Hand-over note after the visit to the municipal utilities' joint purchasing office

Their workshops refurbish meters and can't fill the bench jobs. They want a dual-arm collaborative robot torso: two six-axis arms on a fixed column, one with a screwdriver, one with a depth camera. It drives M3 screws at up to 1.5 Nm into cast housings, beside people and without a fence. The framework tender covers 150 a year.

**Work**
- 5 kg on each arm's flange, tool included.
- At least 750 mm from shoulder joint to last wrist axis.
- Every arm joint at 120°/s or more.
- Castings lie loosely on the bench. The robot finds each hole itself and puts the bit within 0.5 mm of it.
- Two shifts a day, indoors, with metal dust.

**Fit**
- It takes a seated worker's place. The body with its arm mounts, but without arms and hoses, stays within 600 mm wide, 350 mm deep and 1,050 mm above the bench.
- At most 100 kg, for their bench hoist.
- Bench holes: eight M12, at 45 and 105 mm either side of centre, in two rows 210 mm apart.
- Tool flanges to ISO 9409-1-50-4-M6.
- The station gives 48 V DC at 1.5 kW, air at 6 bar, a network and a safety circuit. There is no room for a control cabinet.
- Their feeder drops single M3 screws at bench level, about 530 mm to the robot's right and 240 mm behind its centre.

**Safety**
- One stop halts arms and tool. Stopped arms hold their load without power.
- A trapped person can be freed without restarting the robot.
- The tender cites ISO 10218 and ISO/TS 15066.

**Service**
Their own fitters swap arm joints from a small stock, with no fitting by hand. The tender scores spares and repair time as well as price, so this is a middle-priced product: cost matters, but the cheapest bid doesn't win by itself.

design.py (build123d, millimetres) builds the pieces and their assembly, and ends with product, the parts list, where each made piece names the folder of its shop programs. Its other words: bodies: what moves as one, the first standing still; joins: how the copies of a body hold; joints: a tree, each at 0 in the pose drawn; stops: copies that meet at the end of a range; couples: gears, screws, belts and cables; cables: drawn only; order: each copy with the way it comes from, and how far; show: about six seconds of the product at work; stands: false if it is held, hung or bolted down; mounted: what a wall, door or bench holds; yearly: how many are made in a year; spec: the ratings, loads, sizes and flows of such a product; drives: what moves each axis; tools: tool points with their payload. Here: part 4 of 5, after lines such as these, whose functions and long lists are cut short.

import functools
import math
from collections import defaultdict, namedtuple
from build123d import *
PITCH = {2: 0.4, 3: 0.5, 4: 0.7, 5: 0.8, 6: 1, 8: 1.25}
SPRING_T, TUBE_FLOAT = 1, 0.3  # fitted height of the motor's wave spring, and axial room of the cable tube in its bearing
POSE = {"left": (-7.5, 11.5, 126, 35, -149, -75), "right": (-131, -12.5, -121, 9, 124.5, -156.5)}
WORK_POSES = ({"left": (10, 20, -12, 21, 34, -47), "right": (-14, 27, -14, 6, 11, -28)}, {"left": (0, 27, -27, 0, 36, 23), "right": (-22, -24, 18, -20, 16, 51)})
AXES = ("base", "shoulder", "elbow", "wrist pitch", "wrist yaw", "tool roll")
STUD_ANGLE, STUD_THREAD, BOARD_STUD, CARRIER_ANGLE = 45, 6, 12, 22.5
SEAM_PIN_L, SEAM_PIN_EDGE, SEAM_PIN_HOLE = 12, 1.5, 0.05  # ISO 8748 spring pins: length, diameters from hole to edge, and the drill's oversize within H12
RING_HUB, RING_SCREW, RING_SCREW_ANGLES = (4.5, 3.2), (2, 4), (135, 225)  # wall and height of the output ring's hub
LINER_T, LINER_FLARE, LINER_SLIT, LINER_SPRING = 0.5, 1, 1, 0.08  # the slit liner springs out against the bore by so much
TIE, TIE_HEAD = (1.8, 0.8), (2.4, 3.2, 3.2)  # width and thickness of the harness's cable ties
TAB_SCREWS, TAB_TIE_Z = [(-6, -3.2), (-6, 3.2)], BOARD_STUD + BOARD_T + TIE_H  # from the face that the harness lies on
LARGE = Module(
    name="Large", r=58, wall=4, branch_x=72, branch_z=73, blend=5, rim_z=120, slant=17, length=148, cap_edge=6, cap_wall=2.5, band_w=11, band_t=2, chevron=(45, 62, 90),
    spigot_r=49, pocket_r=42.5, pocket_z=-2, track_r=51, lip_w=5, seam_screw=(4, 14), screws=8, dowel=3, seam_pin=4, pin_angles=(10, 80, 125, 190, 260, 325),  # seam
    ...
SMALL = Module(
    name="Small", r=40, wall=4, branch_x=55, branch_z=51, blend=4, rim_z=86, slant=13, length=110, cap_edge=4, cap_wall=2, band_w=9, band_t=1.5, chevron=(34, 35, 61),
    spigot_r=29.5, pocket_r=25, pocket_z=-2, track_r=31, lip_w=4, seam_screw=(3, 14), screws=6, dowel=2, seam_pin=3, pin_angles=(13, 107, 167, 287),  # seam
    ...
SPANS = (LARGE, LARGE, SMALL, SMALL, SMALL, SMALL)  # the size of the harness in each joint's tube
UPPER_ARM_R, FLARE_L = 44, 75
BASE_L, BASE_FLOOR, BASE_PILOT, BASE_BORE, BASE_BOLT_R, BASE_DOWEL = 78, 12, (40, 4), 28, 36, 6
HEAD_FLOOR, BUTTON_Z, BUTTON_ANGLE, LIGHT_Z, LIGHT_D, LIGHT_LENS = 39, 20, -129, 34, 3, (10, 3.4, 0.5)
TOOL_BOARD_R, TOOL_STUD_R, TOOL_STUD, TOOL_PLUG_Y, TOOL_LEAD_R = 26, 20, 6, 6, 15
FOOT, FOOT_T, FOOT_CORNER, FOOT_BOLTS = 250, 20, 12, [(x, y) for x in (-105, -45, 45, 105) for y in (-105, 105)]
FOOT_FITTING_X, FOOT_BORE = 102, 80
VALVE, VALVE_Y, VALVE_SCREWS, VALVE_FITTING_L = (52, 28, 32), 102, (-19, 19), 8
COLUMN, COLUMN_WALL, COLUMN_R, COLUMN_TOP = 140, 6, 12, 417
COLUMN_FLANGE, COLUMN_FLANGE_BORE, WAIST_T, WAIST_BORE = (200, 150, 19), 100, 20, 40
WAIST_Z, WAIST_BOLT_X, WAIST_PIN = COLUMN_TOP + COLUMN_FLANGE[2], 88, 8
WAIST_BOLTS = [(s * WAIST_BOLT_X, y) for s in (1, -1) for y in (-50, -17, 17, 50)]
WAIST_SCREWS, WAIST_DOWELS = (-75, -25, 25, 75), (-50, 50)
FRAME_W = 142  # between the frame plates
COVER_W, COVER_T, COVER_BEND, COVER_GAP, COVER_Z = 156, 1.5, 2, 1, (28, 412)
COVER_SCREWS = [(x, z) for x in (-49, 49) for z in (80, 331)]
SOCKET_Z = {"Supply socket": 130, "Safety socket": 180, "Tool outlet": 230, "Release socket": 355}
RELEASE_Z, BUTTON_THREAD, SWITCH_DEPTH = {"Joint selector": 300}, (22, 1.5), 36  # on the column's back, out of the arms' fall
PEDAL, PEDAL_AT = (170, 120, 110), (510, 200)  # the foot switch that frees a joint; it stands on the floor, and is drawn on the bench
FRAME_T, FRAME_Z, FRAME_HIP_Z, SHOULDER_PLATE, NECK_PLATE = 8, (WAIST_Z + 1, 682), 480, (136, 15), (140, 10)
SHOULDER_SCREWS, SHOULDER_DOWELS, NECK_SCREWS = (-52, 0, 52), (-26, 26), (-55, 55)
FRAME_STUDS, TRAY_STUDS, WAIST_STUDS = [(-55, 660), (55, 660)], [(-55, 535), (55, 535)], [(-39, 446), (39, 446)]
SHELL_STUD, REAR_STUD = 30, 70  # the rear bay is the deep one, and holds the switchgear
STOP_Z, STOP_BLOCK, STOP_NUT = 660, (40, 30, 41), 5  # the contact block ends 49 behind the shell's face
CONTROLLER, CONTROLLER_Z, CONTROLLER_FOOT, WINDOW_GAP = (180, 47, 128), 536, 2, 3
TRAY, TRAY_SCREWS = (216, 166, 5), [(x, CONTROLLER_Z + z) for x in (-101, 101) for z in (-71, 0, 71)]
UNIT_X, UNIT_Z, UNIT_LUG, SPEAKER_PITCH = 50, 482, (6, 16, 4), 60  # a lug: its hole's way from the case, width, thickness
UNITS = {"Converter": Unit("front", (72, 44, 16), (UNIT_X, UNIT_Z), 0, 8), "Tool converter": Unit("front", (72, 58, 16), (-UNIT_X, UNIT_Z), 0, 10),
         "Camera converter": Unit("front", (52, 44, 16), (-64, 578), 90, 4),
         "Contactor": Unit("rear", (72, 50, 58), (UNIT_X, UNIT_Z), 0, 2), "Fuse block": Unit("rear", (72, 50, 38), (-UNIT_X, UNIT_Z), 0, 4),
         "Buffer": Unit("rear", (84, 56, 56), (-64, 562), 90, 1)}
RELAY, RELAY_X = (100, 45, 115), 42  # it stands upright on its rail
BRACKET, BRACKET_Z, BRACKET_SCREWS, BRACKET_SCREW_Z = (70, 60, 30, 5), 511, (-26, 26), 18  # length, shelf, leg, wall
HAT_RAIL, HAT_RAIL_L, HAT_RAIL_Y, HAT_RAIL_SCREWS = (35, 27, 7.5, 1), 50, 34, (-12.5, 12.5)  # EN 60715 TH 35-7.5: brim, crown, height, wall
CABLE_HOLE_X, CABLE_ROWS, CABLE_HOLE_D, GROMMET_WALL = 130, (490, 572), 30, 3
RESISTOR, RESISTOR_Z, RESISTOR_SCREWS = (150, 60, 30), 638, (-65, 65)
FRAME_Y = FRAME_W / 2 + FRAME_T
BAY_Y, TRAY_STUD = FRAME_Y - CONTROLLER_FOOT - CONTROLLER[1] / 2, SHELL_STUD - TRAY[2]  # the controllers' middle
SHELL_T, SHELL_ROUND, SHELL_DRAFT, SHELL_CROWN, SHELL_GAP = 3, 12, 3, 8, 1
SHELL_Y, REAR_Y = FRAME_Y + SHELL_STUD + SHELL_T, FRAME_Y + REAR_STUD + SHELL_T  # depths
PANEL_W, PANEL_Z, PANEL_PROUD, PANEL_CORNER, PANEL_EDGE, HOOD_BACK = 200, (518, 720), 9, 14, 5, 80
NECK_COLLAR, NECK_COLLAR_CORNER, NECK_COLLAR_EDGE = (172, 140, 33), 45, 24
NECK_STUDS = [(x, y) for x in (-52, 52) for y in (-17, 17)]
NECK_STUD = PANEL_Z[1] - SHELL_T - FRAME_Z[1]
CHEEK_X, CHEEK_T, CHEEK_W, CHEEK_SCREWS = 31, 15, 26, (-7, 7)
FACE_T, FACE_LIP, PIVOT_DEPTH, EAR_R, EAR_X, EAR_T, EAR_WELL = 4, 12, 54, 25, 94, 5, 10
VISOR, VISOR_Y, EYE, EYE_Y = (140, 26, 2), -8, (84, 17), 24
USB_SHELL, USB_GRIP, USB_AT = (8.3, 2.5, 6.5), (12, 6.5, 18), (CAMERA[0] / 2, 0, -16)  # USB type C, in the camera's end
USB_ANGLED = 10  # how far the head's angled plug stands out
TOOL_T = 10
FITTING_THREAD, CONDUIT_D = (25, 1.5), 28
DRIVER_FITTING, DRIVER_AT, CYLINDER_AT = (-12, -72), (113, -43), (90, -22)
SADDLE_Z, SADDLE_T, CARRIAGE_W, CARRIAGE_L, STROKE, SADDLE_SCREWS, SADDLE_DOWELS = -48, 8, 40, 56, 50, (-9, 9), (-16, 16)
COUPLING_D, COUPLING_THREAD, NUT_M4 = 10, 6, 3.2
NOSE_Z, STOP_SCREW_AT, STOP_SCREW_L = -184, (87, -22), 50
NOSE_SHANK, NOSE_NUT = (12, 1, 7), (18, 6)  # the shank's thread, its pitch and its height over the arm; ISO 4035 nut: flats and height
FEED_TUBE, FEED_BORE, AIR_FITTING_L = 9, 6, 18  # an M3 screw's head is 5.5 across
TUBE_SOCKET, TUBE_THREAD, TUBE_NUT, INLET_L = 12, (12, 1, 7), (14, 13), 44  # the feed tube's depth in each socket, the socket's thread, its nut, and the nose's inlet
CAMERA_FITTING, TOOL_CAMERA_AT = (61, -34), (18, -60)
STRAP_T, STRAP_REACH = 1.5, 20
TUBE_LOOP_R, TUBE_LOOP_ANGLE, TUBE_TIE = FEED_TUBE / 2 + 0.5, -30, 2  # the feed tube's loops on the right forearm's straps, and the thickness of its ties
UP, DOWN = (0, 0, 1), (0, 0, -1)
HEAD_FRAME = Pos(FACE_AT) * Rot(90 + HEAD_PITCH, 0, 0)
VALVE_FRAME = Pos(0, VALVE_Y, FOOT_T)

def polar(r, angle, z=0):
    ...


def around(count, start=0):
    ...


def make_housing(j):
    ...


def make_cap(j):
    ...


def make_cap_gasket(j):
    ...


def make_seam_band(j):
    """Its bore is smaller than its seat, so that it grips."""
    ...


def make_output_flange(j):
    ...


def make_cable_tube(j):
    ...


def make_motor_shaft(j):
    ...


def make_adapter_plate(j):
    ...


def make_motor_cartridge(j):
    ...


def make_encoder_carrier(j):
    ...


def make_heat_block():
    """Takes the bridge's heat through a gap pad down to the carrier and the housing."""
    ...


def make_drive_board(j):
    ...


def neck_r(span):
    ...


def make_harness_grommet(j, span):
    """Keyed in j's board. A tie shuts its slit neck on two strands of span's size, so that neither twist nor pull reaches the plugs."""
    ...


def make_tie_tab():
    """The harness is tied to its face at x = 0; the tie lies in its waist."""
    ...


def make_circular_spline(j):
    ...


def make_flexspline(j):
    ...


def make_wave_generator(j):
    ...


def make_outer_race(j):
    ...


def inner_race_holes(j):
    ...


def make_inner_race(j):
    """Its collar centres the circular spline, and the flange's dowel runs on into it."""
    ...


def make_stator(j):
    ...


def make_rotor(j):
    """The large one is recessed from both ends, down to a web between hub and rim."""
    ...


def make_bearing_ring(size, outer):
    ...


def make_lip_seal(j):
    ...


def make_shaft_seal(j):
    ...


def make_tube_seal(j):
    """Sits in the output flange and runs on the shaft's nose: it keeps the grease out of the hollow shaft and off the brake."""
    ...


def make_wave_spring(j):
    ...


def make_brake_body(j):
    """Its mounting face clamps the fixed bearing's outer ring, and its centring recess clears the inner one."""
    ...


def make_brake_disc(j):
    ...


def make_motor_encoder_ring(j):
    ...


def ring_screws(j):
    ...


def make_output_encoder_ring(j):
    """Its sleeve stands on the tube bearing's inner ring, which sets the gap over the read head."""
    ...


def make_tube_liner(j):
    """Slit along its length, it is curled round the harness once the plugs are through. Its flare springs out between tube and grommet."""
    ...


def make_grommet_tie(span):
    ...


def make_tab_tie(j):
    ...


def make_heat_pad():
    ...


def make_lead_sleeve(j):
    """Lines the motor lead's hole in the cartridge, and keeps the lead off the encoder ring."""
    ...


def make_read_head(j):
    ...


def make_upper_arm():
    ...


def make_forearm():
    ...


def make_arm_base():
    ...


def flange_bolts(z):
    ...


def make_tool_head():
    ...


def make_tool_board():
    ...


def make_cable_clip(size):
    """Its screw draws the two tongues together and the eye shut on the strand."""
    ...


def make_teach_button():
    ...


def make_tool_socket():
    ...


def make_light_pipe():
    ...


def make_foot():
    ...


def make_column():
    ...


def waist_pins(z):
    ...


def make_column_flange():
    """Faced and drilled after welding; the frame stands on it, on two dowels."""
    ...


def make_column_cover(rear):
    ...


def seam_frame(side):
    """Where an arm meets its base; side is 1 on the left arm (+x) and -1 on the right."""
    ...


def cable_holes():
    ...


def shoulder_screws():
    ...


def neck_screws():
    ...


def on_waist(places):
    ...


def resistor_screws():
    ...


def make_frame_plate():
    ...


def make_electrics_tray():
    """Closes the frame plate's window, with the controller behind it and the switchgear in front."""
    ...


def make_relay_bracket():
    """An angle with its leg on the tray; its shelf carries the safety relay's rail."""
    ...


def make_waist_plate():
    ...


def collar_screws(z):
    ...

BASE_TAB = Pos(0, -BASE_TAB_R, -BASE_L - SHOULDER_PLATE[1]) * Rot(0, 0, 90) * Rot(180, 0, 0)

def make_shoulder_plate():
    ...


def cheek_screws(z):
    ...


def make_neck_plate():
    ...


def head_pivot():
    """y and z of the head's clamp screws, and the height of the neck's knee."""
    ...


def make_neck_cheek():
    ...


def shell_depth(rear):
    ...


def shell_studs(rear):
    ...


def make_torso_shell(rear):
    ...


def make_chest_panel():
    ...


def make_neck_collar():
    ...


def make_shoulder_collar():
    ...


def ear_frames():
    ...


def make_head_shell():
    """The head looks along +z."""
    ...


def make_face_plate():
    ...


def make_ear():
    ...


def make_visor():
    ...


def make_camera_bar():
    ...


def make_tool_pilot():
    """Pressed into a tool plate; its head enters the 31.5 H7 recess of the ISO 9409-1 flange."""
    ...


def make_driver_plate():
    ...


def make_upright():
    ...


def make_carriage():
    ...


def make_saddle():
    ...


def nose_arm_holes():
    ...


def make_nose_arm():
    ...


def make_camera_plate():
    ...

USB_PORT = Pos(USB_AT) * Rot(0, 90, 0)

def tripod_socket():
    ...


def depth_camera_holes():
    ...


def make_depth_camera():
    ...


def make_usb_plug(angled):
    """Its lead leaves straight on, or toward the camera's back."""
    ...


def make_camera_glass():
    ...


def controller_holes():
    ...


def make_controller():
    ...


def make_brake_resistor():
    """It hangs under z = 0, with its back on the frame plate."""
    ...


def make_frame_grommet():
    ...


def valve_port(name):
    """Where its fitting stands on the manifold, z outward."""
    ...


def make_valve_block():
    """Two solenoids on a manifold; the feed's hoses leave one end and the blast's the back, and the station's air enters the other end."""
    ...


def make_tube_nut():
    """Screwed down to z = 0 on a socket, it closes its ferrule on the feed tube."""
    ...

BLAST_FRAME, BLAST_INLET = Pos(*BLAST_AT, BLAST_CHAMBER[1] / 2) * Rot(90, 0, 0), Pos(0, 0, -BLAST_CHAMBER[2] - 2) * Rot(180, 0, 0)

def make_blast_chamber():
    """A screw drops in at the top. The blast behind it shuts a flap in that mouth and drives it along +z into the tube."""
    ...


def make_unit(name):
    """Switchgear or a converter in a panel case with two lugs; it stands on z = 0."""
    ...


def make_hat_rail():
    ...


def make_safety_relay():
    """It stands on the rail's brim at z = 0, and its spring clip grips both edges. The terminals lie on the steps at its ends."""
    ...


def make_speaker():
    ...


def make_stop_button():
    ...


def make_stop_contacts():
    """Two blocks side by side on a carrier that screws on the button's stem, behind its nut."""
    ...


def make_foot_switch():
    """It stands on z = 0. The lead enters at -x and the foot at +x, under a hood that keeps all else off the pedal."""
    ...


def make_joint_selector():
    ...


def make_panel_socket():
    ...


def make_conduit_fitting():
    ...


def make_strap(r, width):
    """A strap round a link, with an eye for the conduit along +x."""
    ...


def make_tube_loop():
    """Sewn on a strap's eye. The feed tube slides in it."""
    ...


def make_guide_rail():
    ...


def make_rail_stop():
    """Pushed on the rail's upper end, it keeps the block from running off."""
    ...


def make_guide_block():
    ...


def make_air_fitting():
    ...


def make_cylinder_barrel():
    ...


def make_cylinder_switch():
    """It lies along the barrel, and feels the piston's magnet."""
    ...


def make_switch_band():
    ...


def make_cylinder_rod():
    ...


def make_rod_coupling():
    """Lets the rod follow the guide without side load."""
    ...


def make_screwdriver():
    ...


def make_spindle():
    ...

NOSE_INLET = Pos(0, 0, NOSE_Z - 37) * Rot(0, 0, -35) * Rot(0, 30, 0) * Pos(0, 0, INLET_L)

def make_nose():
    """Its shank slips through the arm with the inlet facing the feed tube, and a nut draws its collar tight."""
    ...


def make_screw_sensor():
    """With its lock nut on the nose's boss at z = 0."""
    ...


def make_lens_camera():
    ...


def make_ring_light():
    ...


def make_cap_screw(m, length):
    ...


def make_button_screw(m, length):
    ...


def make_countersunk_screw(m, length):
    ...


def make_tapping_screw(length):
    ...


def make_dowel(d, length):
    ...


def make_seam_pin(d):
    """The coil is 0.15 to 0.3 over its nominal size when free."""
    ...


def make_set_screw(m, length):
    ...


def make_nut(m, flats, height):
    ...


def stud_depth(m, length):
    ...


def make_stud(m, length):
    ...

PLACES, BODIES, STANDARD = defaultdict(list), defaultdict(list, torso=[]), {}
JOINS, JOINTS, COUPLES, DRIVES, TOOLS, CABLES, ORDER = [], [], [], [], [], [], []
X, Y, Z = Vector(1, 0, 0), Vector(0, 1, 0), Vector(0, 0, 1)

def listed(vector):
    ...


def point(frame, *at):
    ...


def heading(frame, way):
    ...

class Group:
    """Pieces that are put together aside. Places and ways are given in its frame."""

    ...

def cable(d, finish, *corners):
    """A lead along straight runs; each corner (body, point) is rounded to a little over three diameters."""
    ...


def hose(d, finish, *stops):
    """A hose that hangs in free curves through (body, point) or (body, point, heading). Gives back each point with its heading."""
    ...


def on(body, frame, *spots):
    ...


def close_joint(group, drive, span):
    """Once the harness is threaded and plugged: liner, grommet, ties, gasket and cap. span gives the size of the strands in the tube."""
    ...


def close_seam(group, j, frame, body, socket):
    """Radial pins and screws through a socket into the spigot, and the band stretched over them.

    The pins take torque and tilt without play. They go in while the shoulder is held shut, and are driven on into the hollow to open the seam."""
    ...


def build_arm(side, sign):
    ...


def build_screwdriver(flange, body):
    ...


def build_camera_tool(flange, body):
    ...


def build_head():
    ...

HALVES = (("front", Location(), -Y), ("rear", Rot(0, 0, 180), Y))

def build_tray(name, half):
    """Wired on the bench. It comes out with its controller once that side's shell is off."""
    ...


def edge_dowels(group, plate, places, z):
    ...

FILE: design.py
def build_frame():
    sides, tabs = [], {}
    for name, half, _ in HALVES:
        side = Group(f"{name} frame", half * Plane.XZ.offset(FRAME_W / 2).location)
        side.put("Frame plate")
        side.several("Frame grommet", [Pos(at) for at in cable_holes()], UP, 30)
        side.put("Brake resistor", Pos(0, RESISTOR_Z), DOWN)
        side.screws("Cap", (4, 16), [(*at, FRAME_T) for at in resistor_screws()], UP)
        length, studs = (REAR_STUD, shell_studs(rear=True)) if name == "rear" else (SHELL_STUD, FRAME_STUDS)
        side.drive_in(f"Stud M5x{length}", [(*at, FRAME_T) for at in studs], UP)
        sides.append(side)
    waist = Group("waist", Pos(0, 0, WAIST_Z))
    edge_dowels(waist, waist.put("Waist plate"), WAIST_DOWELS, WAIST_T / 2)
    neck, top = Group("neck"), FRAME_Z[1]
    neck.put("Neck plate", Pos(0, 0, top - NECK_PLATE[1]))
    neck.several("Neck cheek", [Plane.YZ.offset(s * CHEEK_X - CHEEK_T / 2).location for s in (1, -1)], UP)
    neck.screws("Cap", (5, 20), cheek_screws(top - NECK_PLATE[1]), DOWN)
    neck.drive_in(f"Stud M5x{NECK_STUD}", [(*at, top) for at in NECK_STUDS], UP)
    frame = Group("frame")
    frame.add(sides[0], None)
    frame.add(waist, Y)
    frame.add(neck, Y)
    for sign, name in ((1, "left"), (-1, "right")):
        shoulder, t = Group(f"{name} shoulder mount", seam_frame(sign)), SHOULDER_PLATE[1]
        seat = shoulder.put("Shoulder plate", Pos(0, 0, -BASE_L - t))
        shoulder.dowels(BASE_DOWEL, 16, [polar(BASE_BOLT_R, 90, -BASE_L - 8)], UP, seat)
        tabs[name] = shoulder.tie_tab(BASE_TAB)
        edge_dowels(shoulder, seat, SHOULDER_DOWELS, -BASE_L - t / 2)
        shoulder.put("Arm base", way=UP)
        shoulder.screws("Cap", (8, 25), [polar(BASE_BOLT_R, a, BASE_FLOOR - BASE_L) for a in around(6)], UP, 120)
        shoulder.put("Shoulder collar", way=UP)
        shoulder.tapping_screws(25, collar_screws(-BASE_L - t), DOWN)
        frame.add(shoulder, Y)
    for way in (-Y, Y):
        if way == Y:
            frame.add(sides[1], Y)
        frame.screws("Cap", (6, 20), [Vector(x, 0, z) + way * FRAME_Y for x, z in shoulder_screws() + on_waist(WAIST_SCREWS)], way)
        frame.screws("Cap", (4, 16), [Vector(x, 0, z) + way * FRAME_Y for x, z in neck_screws()], way)
    return frame, tabs


def wire_torso():
    deck, edge, bay, slot, hole = FRAME_Y + TRAY[2] + 11, CONTROLLER[0] / 2, BAY_Y, BAY_Y - CONTROLLER[1] / 2, CABLE_HOLE_X
    (low, high), half, wall, buffer = CABLE_ROWS, UNITS["Contactor"].size[0] / 2, COLUMN / 2 - 14, UNITS["Buffer"]
    inner, outer, buffer_in, buffer_out = UNIT_X - half, UNIT_X + half, -buffer.at[0] - buffer.size[1] / 2, buffer.size[1] / 2 - buffer.at[0]
    relay_in, relay_out, relay_y, relay_top = RELAY[0] / 2 - RELAY_X, -RELAY[0] / 2 - RELAY_X, FRAME_Y + TRAY[2] + HAT_RAIL_Y, BRACKET_Z + BRACKET[3] + HAT_RAIL[2] + RELAY[2]
    (supply, safety, tool, release), (selector,) = SOCKET_Z.values(), RELEASE_Z.values()
    red, blue, yellow, grey = "red plastic", "#2a62c8 plastic", "yellow plastic", "grey plastic"
    lead = lambda d, finish, *spots: cable(d, finish, *on("torso", Location(), *spots))
    inward = lambda x, start, z, y, aside=0: [(x, start, z), *((math.copysign(hole + aside, x), at, z) for at in (start, y))]  # from a unit's outer end through the grommet beside it

    for finish, up in ((red, 3), ("black plastic", -3)):  # supply socket to contactor, 6 mm2 each
        lead(4.5, finish, *inward(-outer, deck, low + up, 12), (up, 12, low + up), (up, 12, supply), (up, wall, supply))
    for finish, up in ((red, 14), (red, 7), ("black plastic", 0)):  # contactor to fuse block, 6 mm2 each: switched plus, line plus, minus
        lead(4.5, finish, (-inner, deck, low + up), (inner, deck, low + up))
    for y, z in ((bay, low + 8), (-bay, low + 2)):  # 15 A fuse to each controller, 2 x 1.5 mm2
        lead(4.5, red, *inward(outer, deck, z, y), (edge, y, z))
    lead(3.6, red, *inward(outer, deck, low - 3, -deck), (outer, -deck, low - 3))  # 5 A line fuse to converter, 2 x 0.75 mm2
    lead(3.6, red, *inward(outer, deck, low - 8, -22), *inward(-outer, -deck, low - 8, -22)[::-1])  # 5 A switched fuse to tool converter, 2 x 0.75 mm2
    lead(3.6, blue, (70, -deck, UNIT_Z + UNITS["Converter"].size[1] / 2), *inward(70, -deck, high - 7, relay_y), (buffer_out, relay_y, high - 7))  # 24 V to buffer
    for y, z in ((bay, high + 9), (-bay, high + 5)):  # 24 V standby to each controller
        lead(3, blue, *inward(buffer_out, relay_y, z, y), (edge, y, z))
    for z in (high + 10, high + 18):  # and to the safety relay: its own supply, and the feed of its brake contacts
        lead(3, blue, (buffer_in, relay_y, z), (relay_in, relay_y, z))
    for y in (relay_y - 1, relay_y + 5):  # stop button, two channels
        lead(3, yellow, (-STOP_BLOCK[0] / 2, y, STOP_Z), (-35, y, STOP_Z), (-35, y, relay_top))
    lead(5, yellow, *inward(relay_out, relay_y, high - 8, 20), (-hole, 0, 530), (16, 0, 530), (16, 0, safety), (0, wall, safety))  # safety socket: outside stops, reset, two contacts to the station
    lead(3, yellow, *((x, relay_y + 16, z) for x, z in ((relay_out, high - 14), (-114, high - 14), (-114, low), (-outer, low))))  # contactor coil and feedback
    lead(3, yellow, *inward(relay_out, relay_y, high + 7, -25, 6), *inward(-outer, -deck, low + 6, -25, 6)[::-1])  # tool converter's enable
    for y, z in ((bay, high + 3), (-bay, high - 1)):  # to each controller, which passes them on to its arm: torque off, and the brake line
        lead(3, yellow, *inward(relay_out, relay_y, z, y - 5, 3), (-edge, y - 5, z))
        lead(3, blue, *inward(relay_out, relay_y - 10, z, y + 5, -4), (-edge, y + 5, z))
    for k in (0, 1):  # out and back: from the safety relay to the release socket, for the foot switch's three contacts, and from the rear controller to the selector's common and its four code lines
        up, tail = 3.5 * k, COLUMN / 2 - SWITCH_DEPTH
        lead(3, yellow, *inward(relay_out, relay_y + 10, high - 3 + up, 10 - up, 8), (-hole - 8, -10 - up, 524 + up), (-10, -10 - up, 524 + up), (-10, -10 - up, release - up), (-7, 20, release - up), (-5, wall, release - up))
        lead(3, grey, (60, slot, 505 + up), (60, -11 - up, 505 + up), (11, -11 - up, 505 + up), (11, -11 - up, selector - up), (5, tail, selector - up))
    lead(5, blue, *inward(-outer, -deck, low - 1, 0), (-16, 0, low - 1), (-16, 0, tool - 3), (0, wall, tool - 3))  # switched 24 V to tool outlet
    camera = UNITS["Camera converter"]
    lead(3, blue, (-75, -deck, UNIT_Z + UNITS["Tool converter"].size[1] / 2), (-75, -deck, camera.at[1] - camera.size[0] / 2))  # switched 24 V to camera converter
    lead(3, blue, (camera.at[0] - camera.size[1] / 2, -deck, 560), (-hole, -deck, 560), (-hole, -deck, low + 10), (-hole, 7, low + 10), (-13, 7, low + 10), (-13, 7, tool + 3),
         (-5, wall, tool + 3))  # its 12 V and 5 V to tool outlet, 3 x 0.25 mm2
    lead(4, grey, (45, slot, 505), (45, 11, 505), (12, 11, 505), (12, 11, tool + 4), (0, wall, tool + 4))  # valves, spindle and sensors, from the rear controller to the outlet
    for s in (1, -1):  # each controller's chopper to its resistor
        lead(4.5, red, *((s * x, s * bay, z) for x, z in ((edge, 590), (edge + 16, 590), (edge + 16, RESISTOR_Z), (RESISTOR[0] / 2, RESISTOR_Z))))
    for finish, up in ((red, 1), ("black plastic", -1)):  # speaker
        lead(1.6, finish, (edge, -bay, high + up), (hole, -bay, high + up), (hole, -deck, high + up), (18, -deck, high + up))
    lead(4, grey, (0, wall, supply - 6), (0, -10, supply - 6), (0, -10, 520), (75, -10, 520), (75, slot, 520))  # station network
    lead(3, grey, (-75, -slot, 515), (-75, slot, 515))  # link between the controllers
    plug = Vector(0, EYE_Y, -FACE_T) + point(USB_PORT, USB_GRIP[2] - USB_GRIP[0] / 2, 0, USB_ANGLED / 2)
    in_head = [(0, EYE_Y, -PIVOT_DEPTH), (plug.X, EYE_Y, -PIVOT_DEPTH), plug]
    lead(4, "black rubber", (-80, -slot, 590), (-80, 0, 590), (0, 0, 590), (0, 0, head_pivot()[2]), *(point(HEAD_FRAME, *at) for at in in_head))  # head camera

    # Behind the column: from the tool outlet to the valves, and with the two air hoses into the right conduit through a slit over its fitting.
    free = lambda d, finish, *stops: hose(d, finish, *(("torso", Vector(at), Vector(way)) for at, way in stops))
    mouth, conduit = COLUMN / 2 + 22, Vector(-FOOT_FITTING_X, 0, FOOT_T + 54)
    free(4, "black rubber", ((4, mouth, tool), Y), ((30, 118, 170), DOWN), ((6, VALVE_Y, FOOT_T + VALVE[2] + 22), DOWN))
    free(7, "black rubber", ((-3, mouth, tool), Y), ((-35, 130, 150), DOWN), ((-85, 80, 70), (-0.6, -1, -0.2)), (conduit, (0, -1, 1)))
    free(4, "black rubber", ((0, mouth, tool + 6), Y), ((50, 140, 160), DOWN), ((85, 80, 70), (0.6, -1, -0.2)), ((FOOT_FITTING_X, 0, FOOT_T + 54), (0, -1, 1)))  # left tool camera's 5 V, into the left conduit
    free(6, "black rubber", ((0, mouth, release), Y), ((120, 190, 330), (1, 0.5, -0.3)), ((290, 210, 270), (1, 0, -0.9)), ((370, 205, 130), (0.5, 0, -1)),
         ((PEDAL_AT[0] - PEDAL[0] / 2, PEDAL_AT[1], 20), X))  # foot switch
    for port in ("lift", "feed"):
        y = valve_port(port).position.Y
        free(6, blue, *((point(VALVE_FRAME * valve_port(port), 0, 0, z), -X) for z in (0, VALVE_FITTING_L)), ((-100 - y, 60, 48), (-0.3, -1, 0.2)), (conduit - X * y, (0, -1, 1)))


# Free points from the bench to the upper arm, round the elbow, and over the wrist.
# The first run is 1.3 m long, for a span of 0.95 m at most and the wrap round the shoulder. Its slack lies in a loop behind the foot
CONDUITS = {
    "left": ([(115, 75, 165), (115, 280, 130), (205, 325, 105), (290, 270, 110), (285, 85, 205), (330, 30, 310), (435, 0, 430), (500, -10, 550)],
             [(697, 6, 775), (684, 7, 901), (642, -72, 951)], [(380, -341, 864), (355, -427, 830), (378, -474, 791), (446, -490, 725)]),
    "right": ([(-105, 65, 155), (-130, 240, 140), (-240, 280, 115), (-345, 220, 150), (-395, 85, 255), (-485, 10, 370), (-514, -30, 470), (-522, -62, 577), (-514, -81, 662)],
              [(-689, -66, 791), (-742, -19, 883), (-716, -28, 960), (-615, -94, 994)], [(-387, -250, 1018), (-375, -376, 1006), (-344, -418, 975), (-267, -428, 906)])}
# The clear feed tube follows the right conduit. It runs through a loop on each forearm strap, and is tied to the conduit below the arm, twice round the elbow and between the straps.
FEED_RUN = ([(-535, 20, 130), (-528, -18, 300), (-531, -38, 445), (-541, -62, 577), (-598, -62, 690)], [(-683, -48, 788), (-730, 1, 883), (-708, -11, 960), (-612, -77, 1010)],
            [(-500, -162, 1015), (-370, -240, 1034), (-330, -315, 1020), (-280, -385, 1003)])
FEED_TIES = (3, 5, 7, 9)
FEED_LOOP = [(3, -66, 178), (86, -83, 135), (141, -93, 54), (162, -90, -38), (157, -80, -105)]  # over the wrist and down to the nose, from the middle of the flange


def along_arm(side, runs):
    return [[(body, Vector(at)) for at in spots] for body, spots in zip(("torso", f"{side} link 2", f"{side} link 3"), runs)]


def build_screw_feed(robot, conduit, flange, hand):
    """From the blast valve by a hose to the chamber, and from there through the clear tube to the nose's inlet."""
    chamber = Group("blast chamber", BLAST_FRAME)
    chamber.put("Blast chamber")
    chamber.put("Tube nut", Pos(0, 0, TUBE_SOCKET), UP, 20)
    robot.add(chamber, UP, 50)
    straight = lambda body, at, way, *heights: [(body, point(at, 0, 0, z), heading(at, way)) for z in heights]
    hose(6, "#2a62c8 plastic", *straight("torso", VALVE_FRAME * valve_port("blast"), UP, 0, VALVE_FITTING_L), ("torso", Vector(-90, 290, 3), Vector(-1, 1, 0)), ("torso", Vector(-430, 370, 3), -X),
         *straight("torso", BLAST_FRAME * BLAST_INLET, DOWN, VALVE_FITTING_L, 0))
    run, beside = sum(along_arm("right", FEED_RUN), []), (CONDUIT_D + FEED_TUBE) / 2 + 1
    for k in FEED_TIES:
        body, near = run[k]
        stop, way = min(conduit, key=lambda stop: (stop[0] - near).length)
        centre = stop + way * way.dot(near - stop)
        tie = Plane(centre, x_dir=near - centre, z_dir=way).location
        run[k] = body, point(tie, beside, 0, 0), way
        lap = [(x, r, a) for x, r, angles in ((beside, FEED_TUBE / 2, (-60, 0, 60)), (0, CONDUIT_D / 2, range(60, 301, 60))) for a in angles]
        hose(TUBE_TIE, "black plastic", *((body, point(tie, X * x + polar(r + TUBE_TIE / 2, a)), heading(tie, polar(1, a + 90))) for x, r, a in lap + lap[:1]))
    for n, k in ((3, FEED_TIES[-1]), (4, FEED_TIES[-1] + 2)):  # the straps before and after the last tie
        body, eye = "right link 3", PLACES["Forearm strap"][n - 1] * Pos(SMALL.r + STRAP_REACH, 0, 0)
        loop = eye * Pos(polar(CONDUIT_D / 2 + 1 + 2 * STRAP_T + TUBE_LOOP_R - 0.3, TUBE_LOOP_ANGLE))
        JOINS.append([robot.put("Feed tube loop", loop, body=body, in_place="wound"), f"Forearm strap-{n}", "sew"])
        run[k:k] = straight(body, loop, UP, 0)
    hose(FEED_TUBE, "clear", *straight("torso", BLAST_FRAME, UP, 0, 2 * TUBE_SOCKET), *run, *on(hand, flange, *FEED_LOOP),
         *straight(hand, flange * Pos(DRIVER_AT) * NOSE_INLET, DOWN, 2 * TUBE_SOCKET, 0))


def build_robot():
    robot = Group("robot")
    foot, column, top = robot.put("Foot"), robot.put("Column", way=UP, travel=50), robot.put("Column flange", Pos(0, 0, COLUMN_TOP), UP, 50)
    JOINS.extend([column, end, "weld"] for end in (foot, top))  # 4 mm fillets all round
    robot.dowels(WAIST_PIN, 20, waist_pins(WAIST_Z - 10), UP, top)
    for name, half, way in HALVES:
        robot.put(f"{name.capitalize()} column cover", half, way)
        robot.screws("Button", (4, 8), [Vector(x, 0, z) + way * (COLUMN / 2 + COVER_T) for x, z in COVER_SCREWS], way)
    for piece, z in (SOCKET_Z | RELEASE_Z).items():
        robot.drive_in(piece, [(0, COLUMN / 2, z)], Y)
    robot.put("Valve block", VALVE_FRAME, Y)
    robot.screws("Cap", (4, 40), [(x, VALVE_Y, FOOT_T + VALVE[2]) for x in VALVE_SCREWS], UP, 50)
    robot.drive_in("Conduit fitting", [(s * FOOT_FITTING_X, 0, FOOT_T) for s in (1, -1)], UP)
    frame, tabs = build_frame()
    robot.add(frame, UP, 100)
    robot.screws("Cap", (8, 35), [(*at, WAIST_Z + WAIST_T) for at in WAIST_BOLTS], UP)
    for name, half, way in HALVES:
        robot.add(build_tray(name, half), way, 100)
        robot.screws("Cap", (5, 12), [Vector(x, 0, z) + way * (FRAME_Y + TRAY[2]) for x, z in TRAY_SCREWS], way)
    wire_torso()
    arms = {}
    for n, (side, sign) in enumerate((("left", 1), ("right", -1)), 1):  # the arms are hung and plugged in while the torso is open
        arm, base, flange, straps = build_arm(side, sign)
        robot.add(arm, heading(base.output, UP), 30)
        close_seam(robot, LARGE, base.output, "torso", f"Arm base-{n}")
        close_joint(robot, base, SPANS[0])
        robot.tie("Large tab tie", base.output * BASE_TAB * Pos(0, 0, TAB_TIE_Z), tabs[side])
        arms[side] = sign, flange, straps
    back = Group("back")
    back.put("Rear shell", Rot(0, 0, 180))
    back.drive_in("Stop button", [(0, REAR_Y, STOP_Z)], Y)
    back.drive_in("Stop button nut", [(0, REAR_Y - SHELL_T, STOP_Z)], -Y)
    back.put("Stop contact block", Plane.XZ.offset(SHELL_T + STOP_NUT - REAR_Y) * Pos(0, STOP_Z), -Y, 80)
    robot.add(back, Y, 170)
    robot.put("Front shell", way=-Y, travel=120)
    for rear, way in enumerate((-Y, Y)):
        robot.screws("Button", (5, 10), [Vector(x, 0, z) + way * shell_depth(rear) for x, z in shell_studs(rear)], way)
    y, z, knee = head_pivot()
    over_neck = [[0, y, z - knee], [0, 0, 300]]
    robot.put("Chest panel", path=[[0, -6, 0], [0, 0, knee - PANEL_Z[1] + 6], *over_neck])
    robot.put("Neck collar", Pos(0, 0, PANEL_Z[1]), path=[[0, 0, knee - PANEL_Z[1] - NECK_COLLAR[2]], *over_neck])
    robot.screws("Cap", (5, 12), [(*at, PANEL_Z[1] + SHELL_T) for at in NECK_STUDS], UP)
    robot.add(build_head(), heading(HEAD_FRAME, Y), 120)
    for ear in ear_frames():
        way = heading(HEAD_FRAME * ear, UP)
        robot.screws("Cap", (5, 20), [point(HEAD_FRAME * ear, 0, 0, CHEEK_X + CHEEK_T / 2 + 6)], way)
        JOINS.append([robot.put("Ear", HEAD_FRAME * ear * Pos(0, 0, EAR_X), way, 30), "Head shell-1", "glue"])
    for side, (sign, flange, straps) in arms.items():
        hand = f"{side} link 6"
        tool = build_camera_tool(flange, hand) if sign > 0 else build_screwdriver(flange, hand)
        robot.add(tool, heading(flange, DOWN), 30)
        robot.screws("Cap", (6, 20), [point(flange, at) for at in flange_bolts(-TOOL_T)], heading(flange, DOWN), body=hand)
        rise, elbow, wrist = along_arm(side, CONDUITS[side])
        fitting = CAMERA_FITTING if sign > 0 else DRIVER_FITTING
        conduit = hose(CONDUIT_D, "black plastic", *(("torso", Vector(sign * FOOT_FITTING_X, 0, FOOT_T + z), Z) for z in (8, 38)), *rise, *straps[:2], *elbow, *straps[2:], *wrist,
                       *((hand, point(flange, *fitting, z), heading(flange, DOWN)) for z in (38, 8)))
        if sign < 0:
            build_screw_feed(robot, conduit, flange, hand)
    robot.put("Foot switch", Pos(*PEDAL_AT), UP, 50)
    ORDER.extend(robot.steps)


build_robot()


def copies(piece, shape):
    return [at * shape for at in PLACES[piece]]


if __name__ == "__main__":
    assembly = Compound(children=[
        *copies("Foot", make_foot()),  # Foot
        *copies("Column", make_column()),  # Column
        *copies("Column flange", make_column_flange()),  # Column flange
        *copies("Front column cover", make_column_cover(rear=False)),  # Front column cover
        *copies("Rear column cover", make_column_cover(rear=True)),  # Rear column cover
        *copies("Supply socket", make_panel_socket()),  # Supply socket
        *copies("Safety socket", make_panel_socket()),  # Safety socket
        *copies("Tool outlet", make_panel_socket()),  # Tool outlet
        *copies("Joint selector", make_joint_selector()),  # Joint selector
        *copies("Release socket", make_panel_socket()),  # Release socket
        *copies("Foot switch", make_foot_switch()),  # Foot switch
        *copies("Valve block", make_valve_block()),  # Valve block
        *copies("Conduit fitting", make_conduit_fitting()),  # Conduit fitting
        *copies("Frame plate", make_frame_plate()),  # Frame plate
        *copies("Frame grommet", make_frame_grommet()),  # Frame grommet
        *copies("Brake resistor", make_brake_resistor()),  # Brake resistor
        *copies("Waist plate", make_waist_plate()),  # Waist plate
        *copies("Electrics tray", make_electrics_tray()),  # Electrics tray
        *copies("Controller", make_controller()),  # Controller
        *copies("Converter", make_unit("Converter")),  # Converter
        *copies("Buffer", make_unit("Buffer")),  # Buffer
        *copies("Tool converter", make_unit("Tool converter")),  # Tool converter
        *copies("Camera converter", make_unit("Camera converter")),  # Camera converter
        *copies("Fuse block", make_unit("Fuse block")),  # Fuse block
        *copies("Speaker", make_speaker()),  # Speaker
        *copies("Contactor", make_unit("Contactor")),  # Contactor
        *copies("Safety relay", make_safety_relay()),  # Safety relay
        *copies("Relay bracket", make_relay_bracket()),  # Relay bracket
        *copies("Top-hat rail", make_hat_rail()),  # Top-hat rail
        *copies("Neck plate", make_neck_plate()),  # Neck plate
        *copies("Neck cheek", make_neck_cheek()),  # Neck cheek
        *copies("Shoulder plate", make_shoulder_plate()),  # Shoulder plate
        *copies("Arm base", make_arm_base()),  # Arm base
        *copies("Shoulder collar", make_shoulder_collar()),  # Shoulder collar
        *copies("Rear shell", make_torso_shell(rear=True)),  # Rear shell
        *copies("Stop button", make_stop_button()),  # Stop button
        *copies("Stop button nut", make_nut(22, 27, STOP_NUT)),  # Stop button nut
        *copies("Stop contact block", make_stop_contacts()),  # Stop contact block
        *copies("Front shell", make_torso_shell(rear=False)),  # Front shell
        *copies("Chest panel", make_chest_panel()),  # Chest panel
        *copies("Neck collar", make_neck_collar()),  # Neck collar
        *copies("Camera bar", make_camera_bar()),  # Camera bar
        *copies("Depth camera", make_depth_camera()),  # Depth camera
        *copies("Camera glass", make_camera_glass()),  # Camera glass
        *copies("Straight USB plug", make_usb_plug(angled=False)),  # Straight USB plug
        *copies("Angled USB plug", make_usb_plug(angled=True)),  # Angled USB plug
        *copies("Face plate", make_face_plate()),  # Face plate
        *copies("Visor", make_visor()),  # Visor
        *copies("Head shell", make_head_shell()),  # Head shell
        *copies("Ear", make_ear()),  # Ear
        *copies("Tool head", make_tool_head()),  # Tool head
        *copies("Tool board", make_tool_board()),  # Tool board
        *copies("Power lead clip", make_cable_clip(SMALL.harness[0])),  # Power lead clip
        *copies("Bus lead clip", make_cable_clip(SMALL.harness[1])),  # Bus lead clip
        *copies("Teach button", make_teach_button()),  # Teach button
        *copies("Tool socket", make_tool_socket()),  # Tool socket
        *copies("Light pipe", make_light_pipe()),  # Light pipe
        *copies("Upper arm", make_upper_arm()),  # Upper arm
        *copies("Forearm", make_forearm()),  # Forearm
        *copies("Upper arm strap", make_strap(UPPER_ARM_R, 28)),  # Upper arm strap
        *copies("Forearm strap", make_strap(SMALL.r, 14)),  # Forearm strap
        *copies("Camera plate", make_camera_plate()),  # Camera plate
        *copies("Driver plate", make_driver_plate()),  # Driver plate
        *copies("Tool pilot", make_tool_pilot()),  # Tool pilot
        *copies("Upright", make_upright()),  # Upright
        *copies("Guide rail", make_guide_rail()),  # Guide rail
        *copies("Guide block", make_guide_block()),  # Guide block
        *copies("Carriage", make_carriage()),  # Carriage
        *copies("Saddle", make_saddle()),  # Saddle
        *copies("Screwdriver", make_screwdriver()),  # Screwdriver
        *copies("Spindle", make_spindle()),  # Spindle
        *copies("Cylinder barrel", make_cylinder_barrel()),  # Cylinder barrel
        *copies("Cylinder rod", make_cylinder_rod()),  # Cylinder rod
        *copies("Rod coupling", make_rod_coupling()),  # Rod coupling
        *copies("Air fitting", make_air_fitting()),  # Air fitting
        *copies("Lens camera", make_lens_camera()),  # Lens camera
        *copies("Ring light", make_ring_light()),  # Ring light
        *copies("Nose arm", make_nose_arm()),  # Nose arm
        *copies("Nose", make_nose()),  # Nose
        *copies("Nose nut", make_nut(NOSE_SHANK[0], *NOSE_NUT)),  # Nose nut
        *copies("Rail stop", make_rail_stop()),  # Rail stop
        *copies("Cylinder switch", make_cylinder_switch()),  # Cylinder switch
        *copies("Switch band", make_switch_band()),  # Switch band
        *copies("Screw sensor", make_screw_sensor()),  # Screw sensor
        *copies("Tube nut", make_tube_nut()),  # Tube nut
        *copies("Feed tube loop", make_tube_loop()),  # Feed tube loop
        *copies("Blast chamber", make_blast_chamber()),  # Blast chamber
        *copies("Large motor shaft", make_motor_shaft(LARGE)),  # Large motor shaft
        *copies("Large rotor", make_rotor(LARGE)),  # Large rotor
        *copies("Large adapter plate", make_adapter_plate(LARGE)),  # Large adapter plate
        *copies("Large shaft seal", make_shaft_seal(LARGE)),  # Large shaft seal
        *copies("Large motor cartridge", make_motor_cartridge(LARGE)),  # Large motor cartridge
        *copies("Large stator", make_stator(LARGE)),  # Large stator
        *copies("Large output flange", make_output_flange(LARGE)),  # Large output flange
        *copies("Large cable tube", make_cable_tube(LARGE)),  # Large cable tube
        *copies("Large encoder carrier", make_encoder_carrier(LARGE)),  # Large encoder carrier
        *copies("Large lead sleeve", make_lead_sleeve(LARGE)),  # Large lead sleeve
        *copies("Large read head", make_read_head(LARGE)),  # Large read head
        *copies("Heat block", make_heat_block()),  # Heat block
        *copies("Heat pad", make_heat_pad()),  # Heat pad
        *copies("Large housing", make_housing(LARGE)),  # Large housing
        *copies("Large flexspline", make_flexspline(LARGE)),  # Large flexspline
        *copies("Large outer race", make_outer_race(LARGE)),  # Large outer race
        *copies("Large inner race", make_inner_race(LARGE)),  # Large inner race
        *copies("Large wave generator", make_wave_generator(LARGE)),  # Large wave generator
        *copies("Large circular spline", make_circular_spline(LARGE)),  # Large circular spline
        *copies("Large lip seal", make_lip_seal(LARGE)),  # Large lip seal
        *copies("Large tube seal", make_tube_seal(LARGE)),  # Large tube seal
        *copies("Large wave spring", make_wave_spring(LARGE)),  # Large wave spring
        *copies("Large brake body", make_brake_body(LARGE)),  # Large brake body
        *copies("Large brake disc", make_brake_disc(LARGE)),  # Large brake disc
        *copies("Large motor encoder ring", make_motor_encoder_ring(LARGE)),  # Large motor encoder ring
        *copies("Large output encoder ring", make_output_encoder_ring(LARGE)),  # Large output encoder ring
        *copies("Large drive board", make_drive_board(LARGE)),  # Large drive board
        *copies("Large tube liner", make_tube_liner(LARGE)),  # Large tube liner
        *copies("Large harness grommet", make_harness_grommet(LARGE, LARGE)),  # Large harness grommet
        *copies("Elbow harness grommet", make_harness_grommet(LARGE, SMALL)),  # Elbow harness grommet
        *copies("Large grommet tie", make_grommet_tie(LARGE)),  # Large grommet tie
        *copies("Large tab tie", make_tab_tie(LARGE)),  # Large tab tie
        *copies("Tie tab", make_tie_tab()),  # Tie tab
        *copies("Large cap gasket", make_cap_gasket(LARGE)),  # Large cap gasket
        *copies("Large cap", make_cap(LARGE)),  # Large cap
        *copies("Large seam pin", make_seam_pin(LARGE.seam_pin)),  # Large seam pin
        *copies("Large seam band", make_seam_band(LARGE)),  # Large seam band
        *copies("Small motor shaft", make_motor_shaft(SMALL)),  # Small motor shaft
        *copies("Small rotor", make_rotor(SMALL)),  # Small rotor
        *copies("Small adapter plate", make_adapter_plate(SMALL)),  # Small adapter plate
        *copies("Small shaft seal", make_shaft_seal(SMALL)),  # Small shaft seal
        *copies("Small motor cartridge", make_motor_cartridge(SMALL)),  # Small motor cartridge
        *copies("Small stator", make_stator(SMALL)),  # Small stator
        *copies("Small output flange", make_output_flange(SMALL)),  # Small output flange
        *copies("Small cable tube", make_cable_tube(SMALL)),  # Small cable tube
        *copies("Small encoder carrier", make_encoder_carrier(SMALL)),  # Small encoder carrier
        *copies("Small lead sleeve", make_lead_sleeve(SMALL)),  # Small lead sleeve
        *copies("Small read head", make_read_head(SMALL)),  # Small read head
        *copies("Small housing", make_housing(SMALL)),  # Small housing
        *copies("Small flexspline", make_flexspline(SMALL)),  # Small flexspline
        *copies("Small outer race", make_outer_race(SMALL)),  # Small outer race
        *copies("Small inner race", make_inner_race(SMALL)),  # Small inner race
        *copies("Small wave generator", make_wave_generator(SMALL)),  # Small wave generator
        *copies("Small circular spline", make_circular_spline(SMALL)),  # Small circular spline
        *copies("Small lip seal", make_lip_seal(SMALL)),  # Small lip seal
        *copies("Small tube seal", make_tube_seal(SMALL)),  # Small tube seal
        *copies("Small wave spring", make_wave_spring(SMALL)),  # Small wave spring
        *copies("Small brake body", make_brake_body(SMALL)),  # Small brake body
        *copies("Small brake disc", make_brake_disc(SMALL)),  # Small brake disc
        *copies("Small motor encoder ring", make_motor_encoder_ring(SMALL)),  # Small motor encoder ring
        *copies("Small output encoder ring", make_output_encoder_ring(SMALL)),  # Small output encoder ring
        *copies("Small drive board", make_drive_board(SMALL)),  # Small drive board
        *copies("Small tube liner", make_tube_liner(SMALL)),  # Small tube liner
        *copies("Small harness grommet", make_harness_grommet(SMALL, SMALL)),  # Small harness grommet
        *copies("Small grommet tie", make_grommet_tie(SMALL)),  # Small grommet tie
        *copies("Small tab tie", make_tab_tie(SMALL)),  # Small tab tie
        *copies("Small cap gasket", make_cap_gasket(SMALL)),  # Small cap gasket
        *copies("Small cap", make_cap(SMALL)),  # Small cap
        *copies("Small seam pin", make_seam_pin(SMALL.seam_pin)),  # Small seam pin
        *copies("Small seam band", make_seam_band(SMALL)),  # Small seam band
        *copies("Bearing 6701 inner", make_bearing_ring(SMALL.tube_bearing, outer=False)),  # Bearing 6701 inner
        *copies("Bearing 6701 outer", make_bearing_ring(SMALL.tube_bearing, outer=True)),  # Bearing 6701 outer
        *copies("Bearing 6704 inner", make_bearing_ring(SMALL.motor_bearing, outer=False)),  # Bearing 6704 inner
        *copies("Bearing 6704 outer", make_bearing_ring(SMALL.motor_bearing, outer=True)),  # Bearing 6704 outer
        *copies("Bearing 6806 inner", make_bearing_ring(LARGE.motor_bearing, outer=False)),  # Bearing 6806 inner
        *copies("Bearing 6806 outer", make_bearing_ring(LARGE.motor_bearing, outer=True)),  # Bearing 6806 outer
        *copies("Bearing F6704 inner", make_bearing_ring(SMALL.fixed_bearing, outer=False)),  # Bearing F6704 inner
        *copies("Bearing F6704 outer", make_bearing_ring(SMALL.fixed_bearing, outer=True)),  # Bearing F6704 outer
        *copies("Bearing F6806 inner", make_bearing_ring(LARGE.fixed_bearing, outer=False)),  # Bearing F6806 inner

        *copies("Bearing F6806 outer", make_bearing_ring(LARGE.fixed_bearing, outer=True)),  # Bearing F6806 outer
        *copies("Button screw M3x8", make_button_screw(3, 8)),  # Button screw M3x8
        *copies("Button screw M4x8", make_button_screw(4, 8)),  # Button screw M4x8
        *copies("Button screw M5x10", make_button_screw(5, 10)),  # Button screw M5x10
        *copies("Cap screw M2x6", make_cap_screw(2, 6)),  # Cap screw M2x6
        *copies("Cap screw M2x16", make_cap_screw(2, 16)),  # Cap screw M2x16
        *copies("Cap screw M3x6", make_cap_screw(3, 6)),  # Cap screw M3x6
        *copies("Cap screw M3x10", make_cap_screw(3, 10)),  # Cap screw M3x10
        *copies("Cap screw M3x12", make_cap_screw(3, 12)),  # Cap screw M3x12
        *copies("Cap screw M3x14", make_cap_screw(3, 14)),  # Cap screw M3x14
        *copies("Cap screw M3x20", make_cap_screw(3, 20)),  # Cap screw M3x20
        *copies("Cap screw M3x25", make_cap_screw(3, 25)),  # Cap screw M3x25
        *copies("Cap screw M3x30", make_cap_screw(3, 30)),  # Cap screw M3x30
        *copies("Cap screw M3x35", make_cap_screw(3, 35)),  # Cap screw M3x35
        *copies("Cap screw M4x6", make_cap_screw(4, 6)),  # Cap screw M4x6
        *copies("Cap screw M4x8", make_cap_screw(4, 8)),  # Cap screw M4x8
        *copies("Cap screw M4x10", make_cap_screw(4, 10)),  # Cap screw M4x10
        *copies("Cap screw M4x12", make_cap_screw(4, 12)),  # Cap screw M4x12
        *copies("Cap screw M4x16", make_cap_screw(4, 16)),  # Cap screw M4x16
        *copies("Cap screw M4x35", make_cap_screw(4, 35)),  # Cap screw M4x35
        *copies("Cap screw M4x40", make_cap_screw(4, 40)),  # Cap screw M4x40
        *copies("Cap screw M5x12", make_cap_screw(5, 12)),  # Cap screw M5x12
        *copies("Cap screw M5x20", make_cap_screw(5, 20)),  # Cap screw M5x20
        *copies("Depth stop", make_cap_screw(5, STOP_SCREW_L)),  # Depth stop
        *copies("Cap screw M6x20", make_cap_screw(6, 20)),  # Cap screw M6x20
        *copies("Cap screw M8x25", make_cap_screw(8, 25)),  # Cap screw M8x25
        *copies("Cap screw M8x35", make_cap_screw(8, 35)),  # Cap screw M8x35
        *copies("Set screw M2x4", make_set_screw(*RING_SCREW)),  # Set screw M2x4
        *copies("Countersunk screw M3x14", make_countersunk_screw(3, 14)),  # Countersunk screw M3x14
        *copies("Countersunk screw M4x14", make_countersunk_screw(4, 14)),  # Countersunk screw M4x14
        *copies("Dowel 2x12", make_dowel(2, 12)),  # Dowel 2x12
        *copies("Dowel 2x16", make_dowel(2, 16)),  # Dowel 2x16
        *copies("Dowel 3x8", make_dowel(3, 8)),  # Dowel 3x8
        *copies("Dowel 3x16", make_dowel(3, 16)),  # Dowel 3x16
        *copies("Dowel 3x24", make_dowel(3, 24)),  # Dowel 3x24
        *copies("Dowel 4x12", make_dowel(4, 12)),  # Dowel 4x12
        *copies("Dowel 6x14", make_dowel(6, 14)),  # Dowel 6x14
        *copies("Dowel 6x16", make_dowel(6, 16)),  # Dowel 6x16
        *copies("Dowel 8x20", make_dowel(8, 20)),  # Dowel 8x20
        *copies("Lock nut M4", make_nut(4, 7, NUT_M4)),  # Lock nut M4
        *copies("Lock nut M5", make_nut(5, 8, 4.7)),  # Lock nut M5
        *copies("Stud M3x6", make_stud(3, 6)),  # Stud M3x6
        *copies("Stud M3x12", make_stud(3, 12)),  # Stud M3x12
        *copies("Stud M3x16", make_stud(3, 16)),  # Stud M3x16
        *copies("Stud M5x25", make_stud(5, 25)),  # Stud M5x25
        *copies("Stud M5x30", make_stud(5, 30)),  # Stud M5x30
        *copies("Stud M5x35", make_stud(5, 35)),  # Stud M5x35
        *copies("Stud M5x70", make_stud(5, 70)),  # Stud M5x70
        *copies("Tapping screw 2.9x9.5", make_tapping_screw(9.5)),  # Tapping screw 2.9x9.5
        *copies("Tapping screw 2.9x25", make_tapping_screw(25)),  # Tapping screw 2.9x25
    ])

# ================================================================ the product
WHITE, COVER_WHITE, GREEN = "#eeeeec paint", "#e4e5e3 paint", "#72c23a plastic"


def made(name, material, finish, **more):
    return {name: {"folder": name.lower().replace(" ", "_"), "material": material, "finish": finish, **more}}


def bought(name, label, material, finish, grams, threads=(), **more):
    return {name: {"bought": label, "material": material, "finish": finish, "grams": grams, **({"threads": list(threads)} if threads else {}), **more}}


def thread(male, d, pitch, start, end):
    return {"male": male, "d": d, "pitch": pitch, "from": listed(Vector(start)), "to": listed(Vector(end))}


def threads_of(holes):
    return [thread(False, h.tap, h.pitch, h.at, h.at + h.along * h.tap_depth) for h in holes]


def module_pieces(j):
    n, g, steel = j.name, j.grams, "bearing steel 100Cr6"
    gear, race = f"strain wave reducer set, high-torque hat type, {j.gear}, 100:1", f"crossed roller bearing with mounting holes, {2 * j.gear_r} x {j.bearing_t}"
    motor, brake, encoder = f"frameless brushless motor {j.motor} {j.motor_torque} Nm", f"spring-applied disc brake {j.brake}", f"absolute magnetic encoder {2 * j.ring_r:g} mm {j.bits} bit"
    return {
        # Housings, upper arms and forearms are heat-treated to T6 before they are machined
        **made(f"{n} housing", "aluminium A356", WHITE), **made(f"{n} cap", "PC-ABS", GREEN), **made(f"{n} cap gasket", "foam", "light grey rubber"), **made(f"{n} seam band", "TPU", GREEN),
        **made(f"{n} output flange", "aluminium 7075-T6", "aluminium"), **made(f"{n} cable tube", "aluminium 6061-T6", "aluminium"), **made(f"{n} motor shaft", "alloy steel 42CrMo4", "steel"),
        **made(f"{n} adapter plate", "aluminium 6061-T6", "aluminium"), **made(f"{n} motor cartridge", "aluminium 6061-T6", "aluminium"),
        **made(f"{n} encoder carrier", "aluminium 6061-T6", "aluminium"), **made(f"{n} drive board", "FR4", "green plastic"), **made(f"{n} harness grommet", "TPU", "black rubber"),
        **bought(f"{n} circular spline", gear, "ductile iron", "steel", g["spline"]), **bought(f"{n} flexspline", gear, "alloy steel 42CrMo4", "steel", g["flexspline"]),
        **bought(f"{n} wave generator", gear, steel, "steel", g["generator"]),
        **bought(f"{n} outer race", race, steel, "steel", g["outer"]), **bought(f"{n} inner race", race, steel, "steel", g["inner"], threads_of(inner_race_holes(j))),
        **bought(f"{n} stator", motor, "electrical steel M270-35A", "copper", g["stator"]), **bought(f"{n} rotor", motor, "steel C45", "blackened steel", g["rotor"]),
        **bought(f"{n} brake body", brake, "mild steel S235", "zinc steel", g["brake"]), **bought(f"{n} brake disc", brake, "steel C45", "blackened steel", g["disc"]),
        **bought(f"{n} motor encoder ring", f"{encoder}, motor ring", "stainless steel 430", "blackened steel", g["ring"]),
        **bought(f"{n} output encoder ring", f"{encoder}, output ring on a hub", "stainless steel 430", "blackened steel", g["output_ring"], threads_of(ring_screws(j))),
        **bought(f"{n} tube seal", "rotary lip seal {} x {} x {}".format(*j.tube_seal), "rubber NBR", "black rubber", j.tube_seal[2] - 2),
        **bought(f"{n} wave spring", f"wave washer for a {j.motor_bearing[1]} mm bearing seat, 2.5 high when free, {j.preload} N at {SPRING_T}", "spring steel", "blackened steel", j.motor_bearing[2] / 5),
        **bought(f"{n} tube liner", f"slit PTFE sleeving {j.tube[1]} x {LINER_T}, one end flared", "PTFE", "white plastic", round(j.tube[1] * j.tube_end_z / 290), flexible=True),
        **bought(f"{n} grommet tie", f"cable tie {TIE[0]} x 71, on a {2 * neck_r(j):.0f} mm neck", "PA6", "white plastic", 0.1, flexible=True),
        **bought(f"{n} tab tie", f"cable tie {TIE[0]} x 71, on a {sum(j.harness):g} mm bundle", "PA6", "white plastic", 0.1, flexible=True),
        **bought(f"{n} seam pin", f"coiled spring pin ISO 8748 {j.seam_pin} x {SEAM_PIN_L}, heavy duty", "spring steel", "blackened steel", round(j.seam_pin ** 2 / 18, 1)),
        **bought(f"{n} lead sleeve", f"silicone sleeving {j.motor_lead[2]} mm", "silicone", "white rubber", 0.1 * j.motor_lead[2]),
        **bought(f"{n} read head", f"{encoder}, read head 5 V", "FR4", "green plastic", 3),
        **bought(f"{n} lip seal", f"rotary lip seal {2 * j.track_r} x {2 * j.gear_r} x {j.lip_w}", "rubber NBR", "black rubber", j.lip_w + j.gear_r // 10),
        **bought(f"{n} shaft seal", f"rotary lip seal {j.motor_bearing[0]} x {j.shaft_seal[0]} x {j.shaft_seal[1]}", "rubber NBR", "black rubber", j.shaft_seal[1] - 1)}


def small_parts():
    out = {name: {"bought": label, **({"finish": "blackened steel"} if label.startswith("ISO7380") else {})} for name, label in STANDARD.items()}
    for (bore, outside, width, number, *flange), grams in ((LARGE.motor_bearing, 12), (LARGE.fixed_bearing, 13), (SMALL.motor_bearing, 3), (SMALL.fixed_bearing, 3.2), (SMALL.tube_bearing, 1.5)):
        for part in ("inner", "outer"):
            out |= bought(f"Bearing {number} {part}", f"{'flanged ' * bool(flange)}ball bearing {number}-2RS, {bore} x {outside} x {width}", "bearing steel 100Cr6", "steel", grams)
    for m, length in ((3, TOOL_STUD), (3, BOARD_STUD), (3, LARGE.cap_stud), (5, TRAY_STUD), (5, SHELL_STUD), (5, NECK_STUD), (5, REAR_STUD)):
        out |= bought(f"Stud M{m}x{length}", f"hexagon spacer M{m} x {length}, male and female", "brass C360", "brass", round(m * m * length / 50, 1),
                      [thread(True, m, PITCH[m], (0, 0, 0), (0, 0, -STUD_THREAD)), thread(False, m, PITCH[m], (0, 0, length), (0, 0, length - stud_depth(m, length)))])
    return out


def show():
    steps = []
    for n, angles in enumerate(WORK_POSES):
        steps.append({"move": {f"{side} {axis}": angle for side in angles for axis, angle in zip(AXES, angles[side])}, "seconds": 1.3})
        steps += [{"move": {"feed": STROKE, "bit": 1440 * (n + 1)}, "seconds": 0.8}, {"move": {"feed": 0}, "seconds": 0.3}]
    return steps + [{"move": {f"{side} {axis}": 0 for side in POSE for axis in AXES}, "seconds": 1.2}]


def nose_thread(d, pitch, length, z=0):
    return [thread(True, d, pitch, (0, 0, z), (0, 0, z - length))]


def socket_thread(at):
    m, pitch, length = TUBE_THREAD
    return [thread(True, m, pitch, point(at, 0, 0, TUBE_SOCKET - length - 2), point(at, 0, 0, TUBE_SOCKET))]


GUIDE, CYLINDER = "miniature linear guide, 12 mm rail, 150 long, long block", "air cylinder ISO 6432, bore 10, stroke 50, double acting, magnetic piston, through rod with stroke nut, 6 bar"
DRIVER, DEPTH_CAMERA = "screwdriving spindle with brushless gear motor 24 V 90 W, 3 Nm at most, 1000 rpm running free, 1/4 inch hexagon bit", "stereo depth camera 90 x 25 x 25, USB 5 V 2 W"
ROBOT_CONTROLLER = "compact robot controller, logic 24 V, drive rail 30 to 60 V limited to 15 A (30 A for 1 s), with soft start, 30 A braking chopper, safe torque off and a brake supply input fused at 1 A"

product = {
    "name": "Dual-arm collaborative robot torso",
    "yearly": 150,
    "pieces": {
        **module_pieces(LARGE), **module_pieces(SMALL), **small_parts(),
        **made("Upper arm", "aluminium A356", WHITE), **made("Forearm", "aluminium A356", WHITE), **made("Arm base", "aluminium 6061-T6", "aluminium"),
        **made("Tool head", "aluminium 6061-T6", "#d6d8da paint"), **made("Tool board", "FR4", "green plastic"),
        **made("Elbow harness grommet", "TPU", "black rubber"), **made("Tie tab", "stainless steel 304", "steel"),
        **bought("Power lead clip", f"P-clip for {SMALL.harness[0]} mm cable, M3", "PA6", "white plastic", 0.2), **bought("Bus lead clip", f"P-clip for {SMALL.harness[1]} mm cable, M3", "PA6", "white plastic", 0.2),
        **made("Foot", "mild steel S235", WHITE), **made("Column", "mild steel S235", WHITE), **made("Column flange", "mild steel S235", WHITE),
        **made("Front column cover", "steel DC01", COVER_WHITE), **made("Rear column cover", "steel DC01", COVER_WHITE),
        **{k: v for name in ("Frame plate", "Waist plate", "Electrics tray", "Relay bracket", "Shoulder plate", "Heat block", "Tool pilot", "Neck plate", "Neck cheek",
                             "Driver plate", "Upright", "Carriage", "Saddle", "Camera plate", "Camera bar")
           for k, v in made(name, "aluminium 6061-T6", "aluminium").items()},
        **{k: v for name in ("Front shell", "Rear shell", "Chest panel", "Neck collar", "Shoulder collar", "Head shell", "Face plate", "Ear") for k, v in made(name, "ABS", COVER_WHITE).items()},
        **made("Nose arm", "aluminium 6061-T6", "aluminium", threads=threads_of(h for h in nose_arm_holes() if h.tap)), **made("Visor", "acrylic", "black plastic"),
        **bought("Heat pad", "thermal gap pad 13 x 30, self-adhesive, insulating, 5 W/mK", "silicone", "grey rubber", 3),
        **bought("Frame grommet", f"grommet for a {CABLE_HOLE_D} mm hole in {FRAME_T} mm plate", "rubber EPDM", "black rubber", 5),
        "Lock nut M4": {"bought": "ISO4032 M4"}, "Lock nut M5": {"bought": "ISO4032 M5"}, "Nose nut": {"bought": "ISO4035 M12x1"},
        **bought("Depth stop", f"socket head stop screw M5 x {STOP_SCREW_L}, full thread", "alloy steel 42CrMo4", "blackened steel", 8, nose_thread(5, 0.8, STOP_SCREW_L)),
        **bought("Air fitting", "push-in fitting M5 for 6 mm hose, with exhaust throttle", "brass C360", "nickel", 5, nose_thread(5, 0.8, 3.5)),
        **bought("Teach button", "push button M12, 24 V 1 A", "stainless steel 304", "steel", 9, nose_thread(12, 1, 16)),
        **bought("Tool socket", "M8 panel socket, 8 poles, 24 V 1 A", "brass C360", "nickel", 6, nose_thread(8, 1, 15)),
        **bought("Light pipe", f"press-in light pipe {LIGHT_D} x 11 with crush ribs and an oblong lens", "PC", "#3c64ff plastic", 0.2),
        **bought("Depth camera", DEPTH_CAMERA, "aluminium 6061-T6", "#dfe1e3 paint", 66, threads_of([*depth_camera_holes(), tripod_socket()])), **bought("Camera glass", DEPTH_CAMERA, "glass", "black plastic", 6),
        **bought("Straight USB plug", "USB-C plug, straight, moulded on its lead", "PVC", "black plastic", 4), **bought("Angled USB plug", "USB-C plug, angled, moulded on its lead", "PVC", "black plastic", 4),
        **bought("Controller", ROBOT_CONTROLLER, "aluminium 6061-T6", "dark grey paint", 1100, threads_of(controller_holes())),
        **bought("Contactor", "two-pole DC contactor 60 V 40 A, coil 24 V, with mirror contact", "PA6-GF30 V0", "dark grey plastic", 390),
        **bought("Safety relay", "two-channel safety relay 24 V, 45 wide, with spring clip for a 35 mm rail, monitored reset, three instant and four delayed contacts of 6 A", "PA6-GF30 V0", "yellow plastic", 350),
        **bought("Top-hat rail", f"top-hat rail EN 60715 35 x 7.5, {HAT_RAIL_L} long", "steel DC01", "zinc steel", 17),
        **bought("Converter", "DC converter 48 V to 24 V, 100 W, fused, quarter brick cooled by its base", "aluminium 6061-T6", "aluminium", 120),
        **bought("Buffer", "DC buffer module 24 V 4 A, 15 Wh NiMH, with charger, thermistor and 4 A output fuse", "PA6-GF30 V0", "dark grey plastic", 420),
